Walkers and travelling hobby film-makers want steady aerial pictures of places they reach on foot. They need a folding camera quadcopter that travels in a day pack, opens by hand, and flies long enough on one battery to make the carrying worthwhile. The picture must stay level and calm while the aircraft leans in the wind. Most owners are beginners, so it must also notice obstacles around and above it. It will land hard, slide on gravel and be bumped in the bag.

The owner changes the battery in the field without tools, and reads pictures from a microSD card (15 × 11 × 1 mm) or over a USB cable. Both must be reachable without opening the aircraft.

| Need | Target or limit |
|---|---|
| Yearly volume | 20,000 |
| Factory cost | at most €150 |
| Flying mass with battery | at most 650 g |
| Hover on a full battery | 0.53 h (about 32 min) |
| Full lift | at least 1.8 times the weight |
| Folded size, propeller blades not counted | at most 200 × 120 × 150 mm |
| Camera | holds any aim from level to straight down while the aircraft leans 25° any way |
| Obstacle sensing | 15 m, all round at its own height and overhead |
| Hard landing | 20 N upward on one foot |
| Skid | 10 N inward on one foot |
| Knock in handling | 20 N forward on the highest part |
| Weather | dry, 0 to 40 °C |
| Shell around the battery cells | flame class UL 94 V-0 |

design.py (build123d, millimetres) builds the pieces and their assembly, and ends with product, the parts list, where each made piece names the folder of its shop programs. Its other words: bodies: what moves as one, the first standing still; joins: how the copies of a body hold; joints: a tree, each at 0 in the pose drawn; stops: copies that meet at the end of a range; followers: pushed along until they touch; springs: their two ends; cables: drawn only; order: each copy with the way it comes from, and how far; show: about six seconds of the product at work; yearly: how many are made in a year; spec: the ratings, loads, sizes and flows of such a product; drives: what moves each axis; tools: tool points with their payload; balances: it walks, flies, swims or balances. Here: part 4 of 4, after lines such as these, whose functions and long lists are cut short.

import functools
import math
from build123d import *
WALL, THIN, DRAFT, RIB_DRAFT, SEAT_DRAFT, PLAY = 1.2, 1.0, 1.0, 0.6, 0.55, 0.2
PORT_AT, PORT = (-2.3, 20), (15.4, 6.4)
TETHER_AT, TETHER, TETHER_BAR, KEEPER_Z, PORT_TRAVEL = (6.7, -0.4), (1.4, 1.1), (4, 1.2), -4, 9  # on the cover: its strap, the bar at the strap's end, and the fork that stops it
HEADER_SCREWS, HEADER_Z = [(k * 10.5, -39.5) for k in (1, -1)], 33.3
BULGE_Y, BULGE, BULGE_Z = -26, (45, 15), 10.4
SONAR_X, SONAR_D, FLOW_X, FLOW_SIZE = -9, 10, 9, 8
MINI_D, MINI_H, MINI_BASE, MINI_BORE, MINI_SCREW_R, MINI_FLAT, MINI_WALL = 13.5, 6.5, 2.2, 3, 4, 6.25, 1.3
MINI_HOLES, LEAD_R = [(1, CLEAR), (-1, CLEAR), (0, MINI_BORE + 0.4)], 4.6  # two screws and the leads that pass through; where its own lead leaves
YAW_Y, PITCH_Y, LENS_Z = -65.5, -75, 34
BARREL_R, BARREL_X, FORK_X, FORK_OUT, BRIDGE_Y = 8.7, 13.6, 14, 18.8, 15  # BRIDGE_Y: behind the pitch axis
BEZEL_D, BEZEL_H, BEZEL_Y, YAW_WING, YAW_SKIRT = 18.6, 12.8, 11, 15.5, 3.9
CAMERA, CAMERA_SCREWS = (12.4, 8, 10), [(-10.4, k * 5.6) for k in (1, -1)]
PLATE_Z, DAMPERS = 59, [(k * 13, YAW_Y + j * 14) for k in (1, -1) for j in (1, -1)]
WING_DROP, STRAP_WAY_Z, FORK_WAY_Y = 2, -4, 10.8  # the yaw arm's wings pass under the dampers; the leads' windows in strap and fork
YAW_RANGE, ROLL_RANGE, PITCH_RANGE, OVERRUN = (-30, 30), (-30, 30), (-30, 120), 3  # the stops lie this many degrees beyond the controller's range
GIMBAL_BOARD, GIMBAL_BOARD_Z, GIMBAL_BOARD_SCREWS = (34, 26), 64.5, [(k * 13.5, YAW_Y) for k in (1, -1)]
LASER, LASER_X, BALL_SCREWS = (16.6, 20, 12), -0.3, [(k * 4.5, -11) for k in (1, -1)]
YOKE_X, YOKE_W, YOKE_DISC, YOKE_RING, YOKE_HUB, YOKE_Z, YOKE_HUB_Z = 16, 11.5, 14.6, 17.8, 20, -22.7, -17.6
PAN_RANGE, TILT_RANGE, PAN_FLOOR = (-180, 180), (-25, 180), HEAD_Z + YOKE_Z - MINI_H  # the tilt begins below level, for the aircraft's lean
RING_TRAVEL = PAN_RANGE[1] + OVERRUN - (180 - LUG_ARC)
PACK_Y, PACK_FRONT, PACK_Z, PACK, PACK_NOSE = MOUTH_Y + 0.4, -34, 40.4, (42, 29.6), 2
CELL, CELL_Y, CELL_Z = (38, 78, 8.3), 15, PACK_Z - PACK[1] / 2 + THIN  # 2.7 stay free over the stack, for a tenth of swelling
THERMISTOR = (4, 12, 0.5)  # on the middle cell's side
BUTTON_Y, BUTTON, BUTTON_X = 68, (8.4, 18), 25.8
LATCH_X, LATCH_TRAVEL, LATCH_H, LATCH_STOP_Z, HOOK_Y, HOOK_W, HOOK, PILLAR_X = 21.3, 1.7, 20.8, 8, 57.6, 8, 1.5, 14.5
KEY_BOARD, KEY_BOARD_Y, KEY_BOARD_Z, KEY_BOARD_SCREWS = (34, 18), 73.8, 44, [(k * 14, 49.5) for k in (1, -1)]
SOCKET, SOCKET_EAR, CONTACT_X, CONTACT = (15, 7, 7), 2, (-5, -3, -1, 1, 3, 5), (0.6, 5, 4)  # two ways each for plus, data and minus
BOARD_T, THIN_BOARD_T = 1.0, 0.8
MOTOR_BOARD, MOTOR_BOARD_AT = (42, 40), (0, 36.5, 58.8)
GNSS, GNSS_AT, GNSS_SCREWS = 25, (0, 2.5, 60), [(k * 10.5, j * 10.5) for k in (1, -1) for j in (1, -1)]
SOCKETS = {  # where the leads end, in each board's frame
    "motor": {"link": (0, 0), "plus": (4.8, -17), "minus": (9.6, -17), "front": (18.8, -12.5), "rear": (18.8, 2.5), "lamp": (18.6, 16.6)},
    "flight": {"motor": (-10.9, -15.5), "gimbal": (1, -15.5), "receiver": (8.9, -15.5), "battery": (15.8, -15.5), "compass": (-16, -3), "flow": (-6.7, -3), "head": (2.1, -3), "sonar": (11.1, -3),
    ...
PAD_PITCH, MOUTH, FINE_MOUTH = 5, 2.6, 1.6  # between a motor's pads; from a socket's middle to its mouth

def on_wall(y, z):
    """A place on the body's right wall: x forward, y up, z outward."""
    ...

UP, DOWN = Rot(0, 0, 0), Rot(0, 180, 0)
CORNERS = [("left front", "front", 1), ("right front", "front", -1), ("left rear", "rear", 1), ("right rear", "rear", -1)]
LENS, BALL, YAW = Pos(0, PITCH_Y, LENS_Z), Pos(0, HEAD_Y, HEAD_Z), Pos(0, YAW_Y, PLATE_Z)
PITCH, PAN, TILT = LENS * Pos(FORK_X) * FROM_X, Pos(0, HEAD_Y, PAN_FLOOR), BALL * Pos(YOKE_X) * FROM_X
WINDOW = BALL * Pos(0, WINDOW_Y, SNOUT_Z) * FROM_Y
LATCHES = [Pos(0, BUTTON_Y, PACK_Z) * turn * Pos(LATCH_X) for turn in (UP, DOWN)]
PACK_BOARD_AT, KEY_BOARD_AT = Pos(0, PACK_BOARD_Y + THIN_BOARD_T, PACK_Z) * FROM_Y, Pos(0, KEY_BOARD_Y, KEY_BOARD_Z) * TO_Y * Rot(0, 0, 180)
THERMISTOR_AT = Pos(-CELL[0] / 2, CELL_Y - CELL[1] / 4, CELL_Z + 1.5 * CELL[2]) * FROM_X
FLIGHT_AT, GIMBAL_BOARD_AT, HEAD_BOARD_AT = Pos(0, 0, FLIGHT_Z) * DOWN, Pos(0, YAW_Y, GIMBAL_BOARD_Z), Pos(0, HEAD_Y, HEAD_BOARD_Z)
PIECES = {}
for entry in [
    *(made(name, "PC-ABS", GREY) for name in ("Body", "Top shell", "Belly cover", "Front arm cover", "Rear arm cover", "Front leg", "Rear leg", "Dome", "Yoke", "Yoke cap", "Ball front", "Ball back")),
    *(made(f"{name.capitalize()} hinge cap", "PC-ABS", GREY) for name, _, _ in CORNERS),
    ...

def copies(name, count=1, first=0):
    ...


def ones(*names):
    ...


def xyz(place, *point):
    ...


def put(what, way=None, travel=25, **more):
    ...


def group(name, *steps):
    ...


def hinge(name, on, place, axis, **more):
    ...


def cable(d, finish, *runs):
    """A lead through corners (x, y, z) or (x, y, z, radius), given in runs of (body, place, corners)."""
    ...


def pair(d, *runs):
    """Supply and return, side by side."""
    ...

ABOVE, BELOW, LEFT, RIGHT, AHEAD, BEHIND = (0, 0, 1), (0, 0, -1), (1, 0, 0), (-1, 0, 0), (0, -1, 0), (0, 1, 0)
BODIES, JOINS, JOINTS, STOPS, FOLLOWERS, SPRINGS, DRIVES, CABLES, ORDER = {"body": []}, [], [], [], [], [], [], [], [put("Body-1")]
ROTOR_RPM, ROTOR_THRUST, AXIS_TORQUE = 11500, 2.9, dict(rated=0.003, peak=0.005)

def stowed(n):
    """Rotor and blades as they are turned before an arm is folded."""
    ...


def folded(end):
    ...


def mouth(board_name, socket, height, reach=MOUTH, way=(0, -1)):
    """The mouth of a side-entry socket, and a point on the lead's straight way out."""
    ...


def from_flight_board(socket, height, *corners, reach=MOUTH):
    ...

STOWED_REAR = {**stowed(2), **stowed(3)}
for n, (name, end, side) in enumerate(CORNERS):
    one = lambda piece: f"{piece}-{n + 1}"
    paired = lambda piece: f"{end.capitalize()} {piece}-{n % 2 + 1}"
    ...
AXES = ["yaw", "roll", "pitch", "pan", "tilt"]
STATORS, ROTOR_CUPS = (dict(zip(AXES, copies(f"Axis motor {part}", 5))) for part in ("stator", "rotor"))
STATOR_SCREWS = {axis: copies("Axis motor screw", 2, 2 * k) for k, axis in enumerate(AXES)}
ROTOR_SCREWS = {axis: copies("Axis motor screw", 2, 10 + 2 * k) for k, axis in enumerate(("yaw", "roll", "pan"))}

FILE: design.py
PORT_WAY = [round(v, 4) for v in on_wall(*PORT_AT).z_axis.direction]
CAMERA_IDLER, BALL_IDLER = ([f"Bearing outer ring-{k}", f"Bearing inner ring-{k}"] for k in (9, 10))
BODIES.update({
    "yaw": ["Yaw arm-1", ROTOR_CUPS["yaw"], *ROTOR_SCREWS["yaw"], STATORS["roll"], *STATOR_SCREWS["roll"]],
    "roll": ["Roll arm-1", *copies("Roll arm cover", 2), ROTOR_CUPS["roll"], *ROTOR_SCREWS["roll"], STATORS["pitch"], *STATOR_SCREWS["pitch"], "Idler pin-1", CAMERA_IDLER[1]],
    "pitch": [*ones("Camera front", "Camera back", "Camera module", "Front lens", "Lens mask"), *copies("Camera screw", 2), ROTOR_CUPS["pitch"], CAMERA_IDLER[0]],
    "pan": ["Yoke-1", *copies("Yoke cap", 2), ROTOR_CUPS["pan"], *ROTOR_SCREWS["pan"], STATORS["tilt"], *STATOR_SCREWS["tilt"], "Idler pin-2", BALL_IDLER[1]],
    "tilt": [*ones("Ball front", "Ball back", "Laser window", "Laser module"), *copies("Ball screw", 2), ROTOR_CUPS["tilt"], BALL_IDLER[0]],
    "stop ring": ["Stop ring-1"],
    "battery": [*ones("Battery case", "Battery lid", "Battery cap", "Battery frame", "Battery socket", "Battery board", "Key board", "Power key", "Thermistor"),
                *copies("Cell", 3), *copies("Cell pad", 2), *copies("Battery board screw", 2), *copies("Latch spring", 2)],
    "port cover": ["Port cover-1"], "left latch": ["Battery latch-1"], "right latch": ["Battery latch-2"]})
# The ranges of the five small axes are the controllers'. Just beyond them, lugs stop yaw and pitch, and the ring stops pan;
# the roll arm meets the yaw arm's skirt, and the ball's snout the yoke's hub.
JOINTS += [hinge("yaw", "body", YAW, ABOVE, range=list(YAW_RANGE)), hinge("roll", "yaw", LENS, BEHIND, range=list(ROLL_RANGE)), hinge("pitch", "roll", LENS, LEFT, range=list(PITCH_RANGE)),
           hinge("pan", "body", BALL, ABOVE, range=list(PAN_RANGE)), hinge("tilt", "pan", BALL, RIGHT, range=list(TILT_RANGE)),
           hinge("stop ring", "body", PAN, ABOVE, range=[-RING_TRAVEL, RING_TRAVEL]),
           {"name": "battery", "type": "slide", "on": "body", "moves": "battery", "at": [0, PACK_Y, PACK_Z], "axis": list(BEHIND), "range": [0, PACK_Y - PACK_FRONT + 2], "comes_out": True,
            "after": {"left latch": LATCH_TRAVEL, "right latch": LATCH_TRAVEL}, "holds_by": ["Battery latch-1", "Body-1"]},
           {"name": "port cover", "type": "slide", "on": "body", "moves": "port cover", "at": xyz(on_wall(*PORT_AT), *TETHER_AT, 0), "axis": PORT_WAY, "range": [0, PORT_TRAVEL],
            "holds_by": ["Port cover-1", "Body-1"]}]  # its beads snap behind the wall
FOLLOWERS.append({"joint": "stop ring", "between": ones("Stop ring", "Yoke"), "pushed": True})
STOPS += [{"joint": "battery", "at": 0, "between": ones("Battery socket", "Battery header")}, {"joint": "port cover", "at": PORT_TRAVEL, "between": ones("Port cover", "Belly cover")},
          *({"joint": "stop ring", "at": k * RING_TRAVEL, "between": ones("Stop ring", "Dome")} for k in (1, -1))]
DRIVES += [{"joint": axis, "by": [STATORS[axis], ROTOR_CUPS[axis]], **AXIS_TORQUE, "speed": 360 if axis in ("pan", "tilt") else 100} for axis in AXES]
for name, copy, spring, at, way in zip(("left latch", "right latch"), copies("Battery latch", 2), copies("Latch spring", 2), LATCHES, (RIGHT, LEFT)):
    JOINTS.append({"name": name, "type": "slide", "on": "battery", "moves": name, "at": xyz(at), "axis": list(way), "range": [0, LATCH_TRAVEL]})
    STOPS += [{"joint": name, "at": 0, "between": [copy, "Battery cap-1"]}, {"joint": name, "at": LATCH_TRAVEL, "between": [copy, "Battery frame-1"]}]
    SPRINGS.append({"copy": spring, "from": ["battery", xyz(at, PILLAR_X - LATCH_X, 0, 0)], "to": [name, xyz(at, BUTTON_X - WALL - LATCH_X, 0, 0)]})
JOINS += [["Side hatch-1", "Body-1", "snap"], ["Video processor-1", "Flight board-1", "solder"], ["Thermal pad-1", "Heat sink-1", "glue"],
          *([copy, "Belly cover-1", "glue"] for copy in ones("Ultrasonic altimeter", "Flow camera")), *([copy, other, "snap"] for copy in copies("Damper", 4) for other in ("Body-1", "Gimbal plate-1")),
          *([copy, "Camera front-1", "glue"] for copy in (ROTOR_CUPS["pitch"], "Camera module-1", "Lens mask-1")), *([copy, "Roll arm-1", "glue"] for copy in copies("Roll arm cover", 2)),
          *([copy, "Ball front-1", "glue"] for copy in (ROTOR_CUPS["tilt"], "Laser window-1")), ["Laser module-1", "Laser window-1", "glue"], ["Front lens-1", "Camera module-1", "glue"], *([copy, "Yoke-1", "glue"] for copy in copies("Yoke cap", 2)),
          ["Idler pin-1", "Roll arm-1", "glue"], ["Idler pin-2", "Yoke-1", "glue"], [CAMERA_IDLER[0], "Camera front-1", "glue"], [BALL_IDLER[0], "Ball front-1", "glue"],
          [CAMERA_IDLER[1], "Idler pin-1", "press"], [BALL_IDLER[1], "Idler pin-2", "press"],  # the journals are ground k5
          [*ones("Battery lid", "Battery case"), "weld"], [*ones("Battery frame", "Battery cap"), "weld"],  # by ultrasound; the energy directors that melt away are left out
          [*ones("Battery frame", "Battery case"), "glue"], *([copy, "Battery board-1", "solder"] for copy in ["Battery socket-1", *copies("Cell", 3)]),
          ["Cell-1", "Battery case-1", "glue"], ["Cell-2", "Cell-1", "glue"], ["Cell-3", "Cell-2", "glue"], ["Thermistor-1", "Cell-2", "glue"], *([copy, "Cell-3", "glue"] for copy in copies("Cell pad", 2))]


def axis_motor(axis):
    return [STATORS[axis], ROTOR_CUPS[axis]]


ORDER += [
    put("Battery header-1", ABOVE, 50), put(copies("Header screw", 2), ABOVE, 50), put("Deck-1", ABOVE), put(copies("Deck screw", 4), ABOVE),
    put("Motor board-1", ABOVE), put(copies("Motor board screw", 2), ABOVE), put("Satellite receiver-1", ABOVE), put(copies("Receiver screw", 4), ABOVE),
    group("flight board", put("Flight board-1"), put("Video processor-1", BELOW)), put("@flight board", BELOW), put(copies("Flight board screw", 2), BELOW),
    group("heat sink", put("Heat sink-1"), put("Thermal pad-1", ABOVE)), put("@heat sink", BELOW), put(copies("Heat sink screw", 2), BELOW),
    group("belly", put("Belly cover-1"), put(ones("Ultrasonic altimeter", "Flow camera", "Port cover"), ABOVE)), put("@belly", BELOW), put(copies("Belly screw", 4), BELOW),
    put("Side hatch-1", RIGHT, 8), put(copies("Damper", 4), ABOVE), put("Gimbal plate-1", ABOVE),
    group("camera", put("Camera front-1"), put(ones("Camera module", "Front lens"), BEHIND), put("Lens mask-1", AHEAD), put(axis_motor("pitch"), BEHIND),
          put("Camera back-1", BEHIND), put(copies("Camera screw", 2), BEHIND)),
    # an idler bearing is pressed onto its pin on the bench; the two slide in through the fork, and are bonded
    group("camera idler", put("Idler pin-1"), put(CAMERA_IDLER, LEFT)),
    group("roll arm", put("Roll arm-1"), put(axis_motor("roll"), BEHIND), put(ROTOR_SCREWS["roll"], AHEAD, 30), put("@camera", AHEAD), put(STATOR_SCREWS["pitch"], LEFT), put("@camera idler", RIGHT),
          put("Roll arm cover-1", LEFT), put("Roll arm cover-2", RIGHT)),
    group("gimbal", put("Yaw arm-1"), put(axis_motor("yaw"), ABOVE), put(ROTOR_SCREWS["yaw"], BELOW, 30), put("@roll arm", AHEAD), put(STATOR_SCREWS["roll"], BEHIND)),
    put("@gimbal", BELOW, 60), put(STATOR_SCREWS["yaw"], ABOVE), put("Gimbal board-1", ABOVE), put(copies("Gimbal board screw", 2), ABOVE),
    group("ball", put("Ball front-1"), put("Laser window-1", AHEAD), put("Laser module-1", BEHIND), put(axis_motor("tilt"), BEHIND), put("Ball back-1", BEHIND), put(copies("Ball screw", 2), BEHIND)),
    group("ball idler", put("Idler pin-2"), put(BALL_IDLER, LEFT)),
    group("yoke", put("Yoke-1"), put(axis_motor("pan"), BELOW), put(ROTOR_SCREWS["pan"], ABOVE, 35), put("@ball", ABOVE, 35), put(STATOR_SCREWS["tilt"], LEFT), put("@ball idler", RIGHT),
          put("Yoke cap-1", LEFT), put("Yoke cap-2", RIGHT)),
    group("head", put("Dome-1"), put("Stop ring-1", ABOVE), put("@yoke", ABOVE), put(STATOR_SCREWS["pan"], BELOW)),
    group("roof", put("Top shell-1"), put("Head board-1", ABOVE), put("@head", ABOVE), put(copies("Dome screw", 2), BELOW)), put("@roof", ABOVE, 30), put(copies("Roof screw", 4), BELOW, 50),
    put(copies("Clockwise blade", 4) + copies("Anticlockwise blade", 4), ABOVE), put(copies("Blade screw", 8), ABOVE)]
# The battery is slid into the finished aircraft with its latches pressed; here the aircraft is slid over it
ORDER = [
    group("aircraft", *ORDER),
    group("battery cap", put("Battery cap-1"), put("Power key-1", AHEAD), put("Key board-1", AHEAD), put(copies("Battery board screw", 2), AHEAD),
          *(put(copy, path=[[-k * 5, 0, 0], [0, -25, 0]]) for copy, k in zip(copies("Battery latch", 2), (1, -1))),
          *(put(copy, path=[[-k * 5, 0, 0], [0, -25, 0]]) for copy, k in zip(copies("Latch spring", 2), (1, -1))), put("Battery frame-1", AHEAD)),
    group("battery board", put("Battery board-1"), put("Battery socket-1", AHEAD)),
    # the tabs are soldered from the board's free face, on the bench; the key board's ribbon is plugged in before the lid goes on
    group("cells", put("Cell-1"), put("Cell-2", ABOVE), put("Cell-3", ABOVE), put("@battery board", AHEAD), put("Thermistor-1", RIGHT), put(copies("Cell pad", 2), ABOVE)),
    put("Battery case-1"), put("@cells", ABOVE, 30), put("@battery cap", BEHIND), put("Battery lid-1", ABOVE),
    put("@aircraft", AHEAD, 120, aside={"Battery latch-1": [-LATCH_TRAVEL, 0, 0], "Battery latch-2": [LATCH_TRAVEL, 0, 0]})]


def gimbal_lead(x, layer):
    """Down the yaw shaft, through the strap's window and down its back; layer 1 lies round layer -1."""
    level, back = PLATE_Z - MINI_H + STRAP_WAY_Z - LENS_Z + 0.55 * layer, BRIDGE_Y + MINI_H + MINI_WALL + 2.2 + 0.55 * layer
    return [(x, YAW_Y - PITCH_Y + 0.5 * layer, level), (x, back, level), (x, back, -0.5 * layer)]


def camera_lead(x, lane):
    """From the gimbal's plate through all three shafts; lane 1 lies round lane -1 in the fork."""
    fork = [(x, FORK_WAY_Y + 0.5 * lane, -0.5), (FORK_X + 2.6 + 0.5 * lane, FORK_WAY_Y + 0.5 * lane, -0.5), (FORK_X + 2.6 + 0.5 * lane, -0.5 * lane, -0.5)]
    return ("body", YAW, [(x, 0.5, 3.5)]), ("yaw", LENS, gimbal_lead(x, 1)), ("roll", LENS, fork), ("pitch", LENS, [(CAMERA[0] / 2, -0.5 * lane, -0.5)])


def under_gimbal_board(socket, way=-1):
    """From a socket round the board's edge."""
    start, (x, y, z) = mouth("gimbal", socket, 0.9, FINE_MOUTH, (0, way))
    return "body", GIMBAL_BOARD_AT, [start, (x, y + way * 0.6, z), (x, y + way * 0.6, PLATE_Z + 1.9 - GIMBAL_BOARD_Z)]


def head_loop(socket, y, drop):
    """From a socket under the head board down in a slack loop, and up through the board's slot."""
    (x0, y0) = SOCKETS["head"][socket]
    return "body", HEAD_BOARD_AT, [(x0, y0, -1.8), (x0, y0, -drop), (0, y, -drop)]


def yoke_lead(y):
    """Up the pan shaft and along the yoke's channel."""
    return [(0, y, -19.8), (10.6, y, -19.8), (13.9, y, -17.5), (16.42, y, -13.2), (17.7, y, -8.4)]


# Rails: 11.4 V, 21 A peak, from the three cells' tabs through the battery board's switch and 25 A fuse, its blade socket and a close pair of leads to the motor board;
#   a branch of it with a 2 A fuse passes the flight board, on two contacts, to the gimbal and head boards. 5 V, 2 A, from the motor board's converter. 3.3 V is made on each board.
# Battery: the film thermistor and the key board have a lead each to the battery board. The power key wakes the pack, and cuts all drives.
#   The socket's two middle ways take the cells' voltages, current and heat to the flight board, which also measures the rail itself.
# Rotor motors: three half bridges each on the motor board, sensorless, 5 A peak; three 1 mm leads, each cut to reach its own pad, through the hinge and the arm. Lamps: a pair from the motor board.
# Yaw, roll and pitch motors with their Hall sensors: one bridge each on the gimbal board, 0.2 A, a lead each through the hollow shafts. Pan and tilt: likewise from the head board.
# Camera, its inertial sensor by a lead to the gimbal board. Laser: a lead to the head board.
# Altimeter, flow camera, satellite receiver, compass and antennas: a lead each to the flight board.
# The leads through the hollow shafts are loose bundles of fine wire, untwisted at mid travel; those through the pan shaft twist over 50 of their length.
#   The camera's lead is threaded first, with its plug, which is 2.4 wide; the others' plugs are pressed on after threading.
# A lead of several cores is drawn as one cable, and a ribbon by its thickness
LOOM, FINE, RIBBON = (0.8, "white rubber"), (0.8, "black rubber"), (0.3, "#b5651d plastic")
HEADER_TOP, KEY_LEAD_Z = (HEADER_SCREWS[0][1] + 2, HEADER_Z + SOCKET[2]), KEY_BOARD_Z + SOCKETS["key"]["link"][1]
for pole, k, finish in (("plus", -1, "red rubber"), ("minus", 1, "black rubber")):  # the pack's plus ways lie on the aircraft's right
    (x, y), lane = SOCKETS["motor"][pole], 13.2 + 1.05 * k
    feed = [(4 * k, *HEADER_TOP), (4 * k, HEADER_TOP[0], 45.2 - 1.1 * k), (lane, -39, 54.2 - 1.2 * k), (lane, -39, 66.4), (lane, 4, 66.4)]
    CABLES.append(cable(2, finish, ("body", UP, feed), ("body", Pos(MOTOR_BOARD_AT), [(x, y, 7.6), (x, y, BOARD_T)])))
slack = [(CELL[0] / 2 + 0.45, 56.2, KEY_LEAD_Z), (-9, 56.2, KEY_LEAD_Z), (-9, 64, KEY_LEAD_Z), (9, 64, KEY_LEAD_Z), (9, 68, KEY_LEAD_Z)]
CABLES += [
    cable(*RIBBON, ("battery", PACK_BOARD_AT, [(x, SOCKETS["battery"]["key"][1], -0.6) for x in (SOCKETS["battery"]["key"][0] + MOUTH, CELL[0] / 2 + 0.45)]),
          ("battery", UP, [*slack, (9, KEY_BOARD_Y - 0.6, KEY_LEAD_Z)]), ("battery", KEY_BOARD_AT, [(-MOUTH, SOCKETS["key"]["link"][1], -0.6)])),
    *pair(0.25, ("battery", PACK_BOARD_AT, [(*SOCKETS["battery"]["thermistor"], z) for z in (0, -1.2)]), ("battery", THERMISTOR_AT, [(3, -20.4, 0.45), (0, -THERMISTOR[1] / 2, 0.3)])),
    *pair(0.5, *from_flight_board("battery", 1.5, (-23.6, -23.6, 19.6), (-23.6, -23.6, 34), (-22.5, -26, 37), (-22.5, -39.5, 46), (0, -39.5, 46)), ("body", UP, [(0, -39.5, HEADER_TOP[1])])),
    cable(*LOOM, *from_flight_board("motor", 1.5, (24, -23.6, 19.6), (24, -23.6, 68.6), (9, -14, 68.6), (2, 20, 68.6)), ("body", Pos(MOTOR_BOARD_AT), [(*SOCKETS["motor"]["link"], z) for z in (8.6, 5.3)])),

    cable(*LOOM, *from_flight_board("receiver", 0.9, (-14, -25.6, 19.6), (-25.4, -25.6, 19.6), (-25.4, -25.6, 58.6), (-3, -14, 58.6), (-3, GNSS_AT[1] - 7, 58.9), reach=FINE_MOUTH)),
    *pair(0.6, *from_flight_board("gimbal", 1.5, (-6, -27.6, 20), (-25.2, -27.6, 20), (-25.2, -27.6, 69), (-12, -44, 69)), ("body", GIMBAL_BOARD_AT, mouth("gimbal", "link", 1.5, way=(0, 1))[::-1])),
    *pair(0.6, *from_flight_board("head", 1.5, (-2, -12, 16.6), (-2, -21, 16.6), (-2, -29.6, 20.4), (-23.8, -29.6, 20.4), (-23.8, -29.6, 67.6)), ("body", HEAD_BOARD_AT, [(*SOCKETS["head"]["link"], z) for z in (-8.4, -4.3)])),
    cable(*LOOM, *from_flight_board("sonar", 1.5, (SONAR_X - 1, -12.5, 16.6), (SONAR_X, BULGE_Y + SONAR_D / 2, 16.6))),
    cable(*RIBBON, *from_flight_board("flow", 0.6, (FLOW_X - 1, -12, 16.4), (FLOW_X, BULGE_Y + FLOW_SIZE / 2, 16.4))),
    cable(1.2, "black rubber", ("body", FLIGHT_AT, [(*SOCKETS["flight"]["camera"], 1.9), (SOCKETS["flight"]["camera"][0], 6, 1.9)]),
          ("body", UP, [(11.6, 0, 16.2), (14, -12, 15.6), (16, -27.6, 16.6), (25.6, -27.6, 16.6), (25.6, -27.6, 49), (22, -44, 62.4), (8, -57, 62.5)]), *camera_lead(0.3, 1)),
    cable(0.6, "black rubber", under_gimbal_board("camera", 1), ("body", YAW, [(3.5, 7, 3.5)]), *camera_lead(-0.7, -1)),
    cable(*FINE, under_gimbal_board("yaw"), ("body", YAW, [(-7, -8, 2), (-7, LEAD_R, 2.8), (0, LEAD_R, 2.8), (0, LEAD_R, 0)])),
    cable(*FINE, under_gimbal_board("roll"), ("body", YAW, [(-0.45, -0.5, 2.3)]), ("yaw", LENS, [*gimbal_lead(-0.45, -1)[:2], (0, gimbal_lead(0, -1)[2][1], LEAD_R), (0, BRIDGE_Y + MINI_H, LEAD_R)])),
    cable(*FINE, under_gimbal_board("pitch"), ("body", YAW, [(0.8, -7, 2.3), (0.45, -0.5, 2.3)]), ("yaw", LENS, gimbal_lead(0.45, -1)),
          ("roll", LENS, [(0.45, FORK_WAY_Y, 0.55), (FORK_X + 2.8, FORK_WAY_Y, 0.55), (FORK_X + 2.8, LEAD_R, 0.55), (FORK_X, LEAD_R, 0.55)])),
    cable(*FINE, head_loop("pan", LEAD_R, 10), ("body", PAN, [(0, LEAD_R, 0)])),
    cable(0.7, "black rubber", head_loop("tilt", 0.45, 17), ("pan", BALL, [*yoke_lead(0.45), (18.3, 0.45, -LEAD_R - 0.3), (YOKE_X, 0.45, 0.3 - LEAD_R)])),
    cable(0.7, "black rubber", head_loop("laser", -0.45, 17), ("pan", BALL, [*yoke_lead(-0.45), (18.5, -0.45, 0)]), ("tilt", BALL, [(LASER_X + LASER[0] / 2, -0.45, 0)]))]

ROTOR_NAMES, SPUN = [f"{name} rotor" for name, _, _ in CORNERS], 360 * 5
STOWED_ALL = {**STOWED_REAR, **stowed(0), **stowed(1)}
product = {
    "name": "Folding camera quadcopter", "yearly": 20000, "pieces": PIECES, "bodies": BODIES, "joins": JOINS, "joints": JOINTS, "stops": STOPS, "followers": FOLLOWERS,
    "springs": SPRINGS, "drives": DRIVES, "cables": CABLES, "order": ORDER, "balances": True,
    "tools": [{"on": "Camera front-1", "at": xyz(LENS, 0, -BEZEL_Y, 0), "payload_kg": 0}, {"on": "Ball front-1", "at": xyz(WINDOW), "payload_kg": 0}],
    "show": [{"move": {**{name: 360 for name in ROTOR_NAMES}, "pitch": 90, "pan": 170, "tilt": 20}, "seconds": 1.2, "steady": True},
             {"move": {**{name: 1080 for name in ROTOR_NAMES}, "yaw": 25, "roll": -15, "pitch": 30, "pan": -170, "tilt": 0}, "seconds": 1.4, "steady": True},
             {"move": {**{name: SPUN for name in ROTOR_NAMES}, "yaw": -25, "roll": 15, "pitch": -15, "pan": 0, "tilt": 120}, "seconds": 1.4, "steady": True},
             {"move": {**{name: value + SPUN * (name in ROTOR_NAMES) for name, value in STOWED_ALL.items()}, **dict.fromkeys(AXES, 0)}, "seconds": 0.8},
             {"move": folded("rear"), "seconds": 0.9}, {"move": folded("front"), "seconds": 0.9}],
    "spec": {"grams": 562, "volts": 11.4, "watts": 66, "run_hours": 0.53,
             "loads": [{"on": "Motor base-1", "newtons": ROTOR_THRUST, "way": list(ABOVE)},  # full thrust; then a hard landing on one foot, a skid, and a knock on the head
                       {"on": "Front foot-1", "newtons": 20, "way": list(ABOVE)}, {"on": "Front foot-1", "newtons": 10, "way": list(RIGHT)}, {"on": "Ball back-1", "newtons": 20, "way": list(AHEAD)}]}}
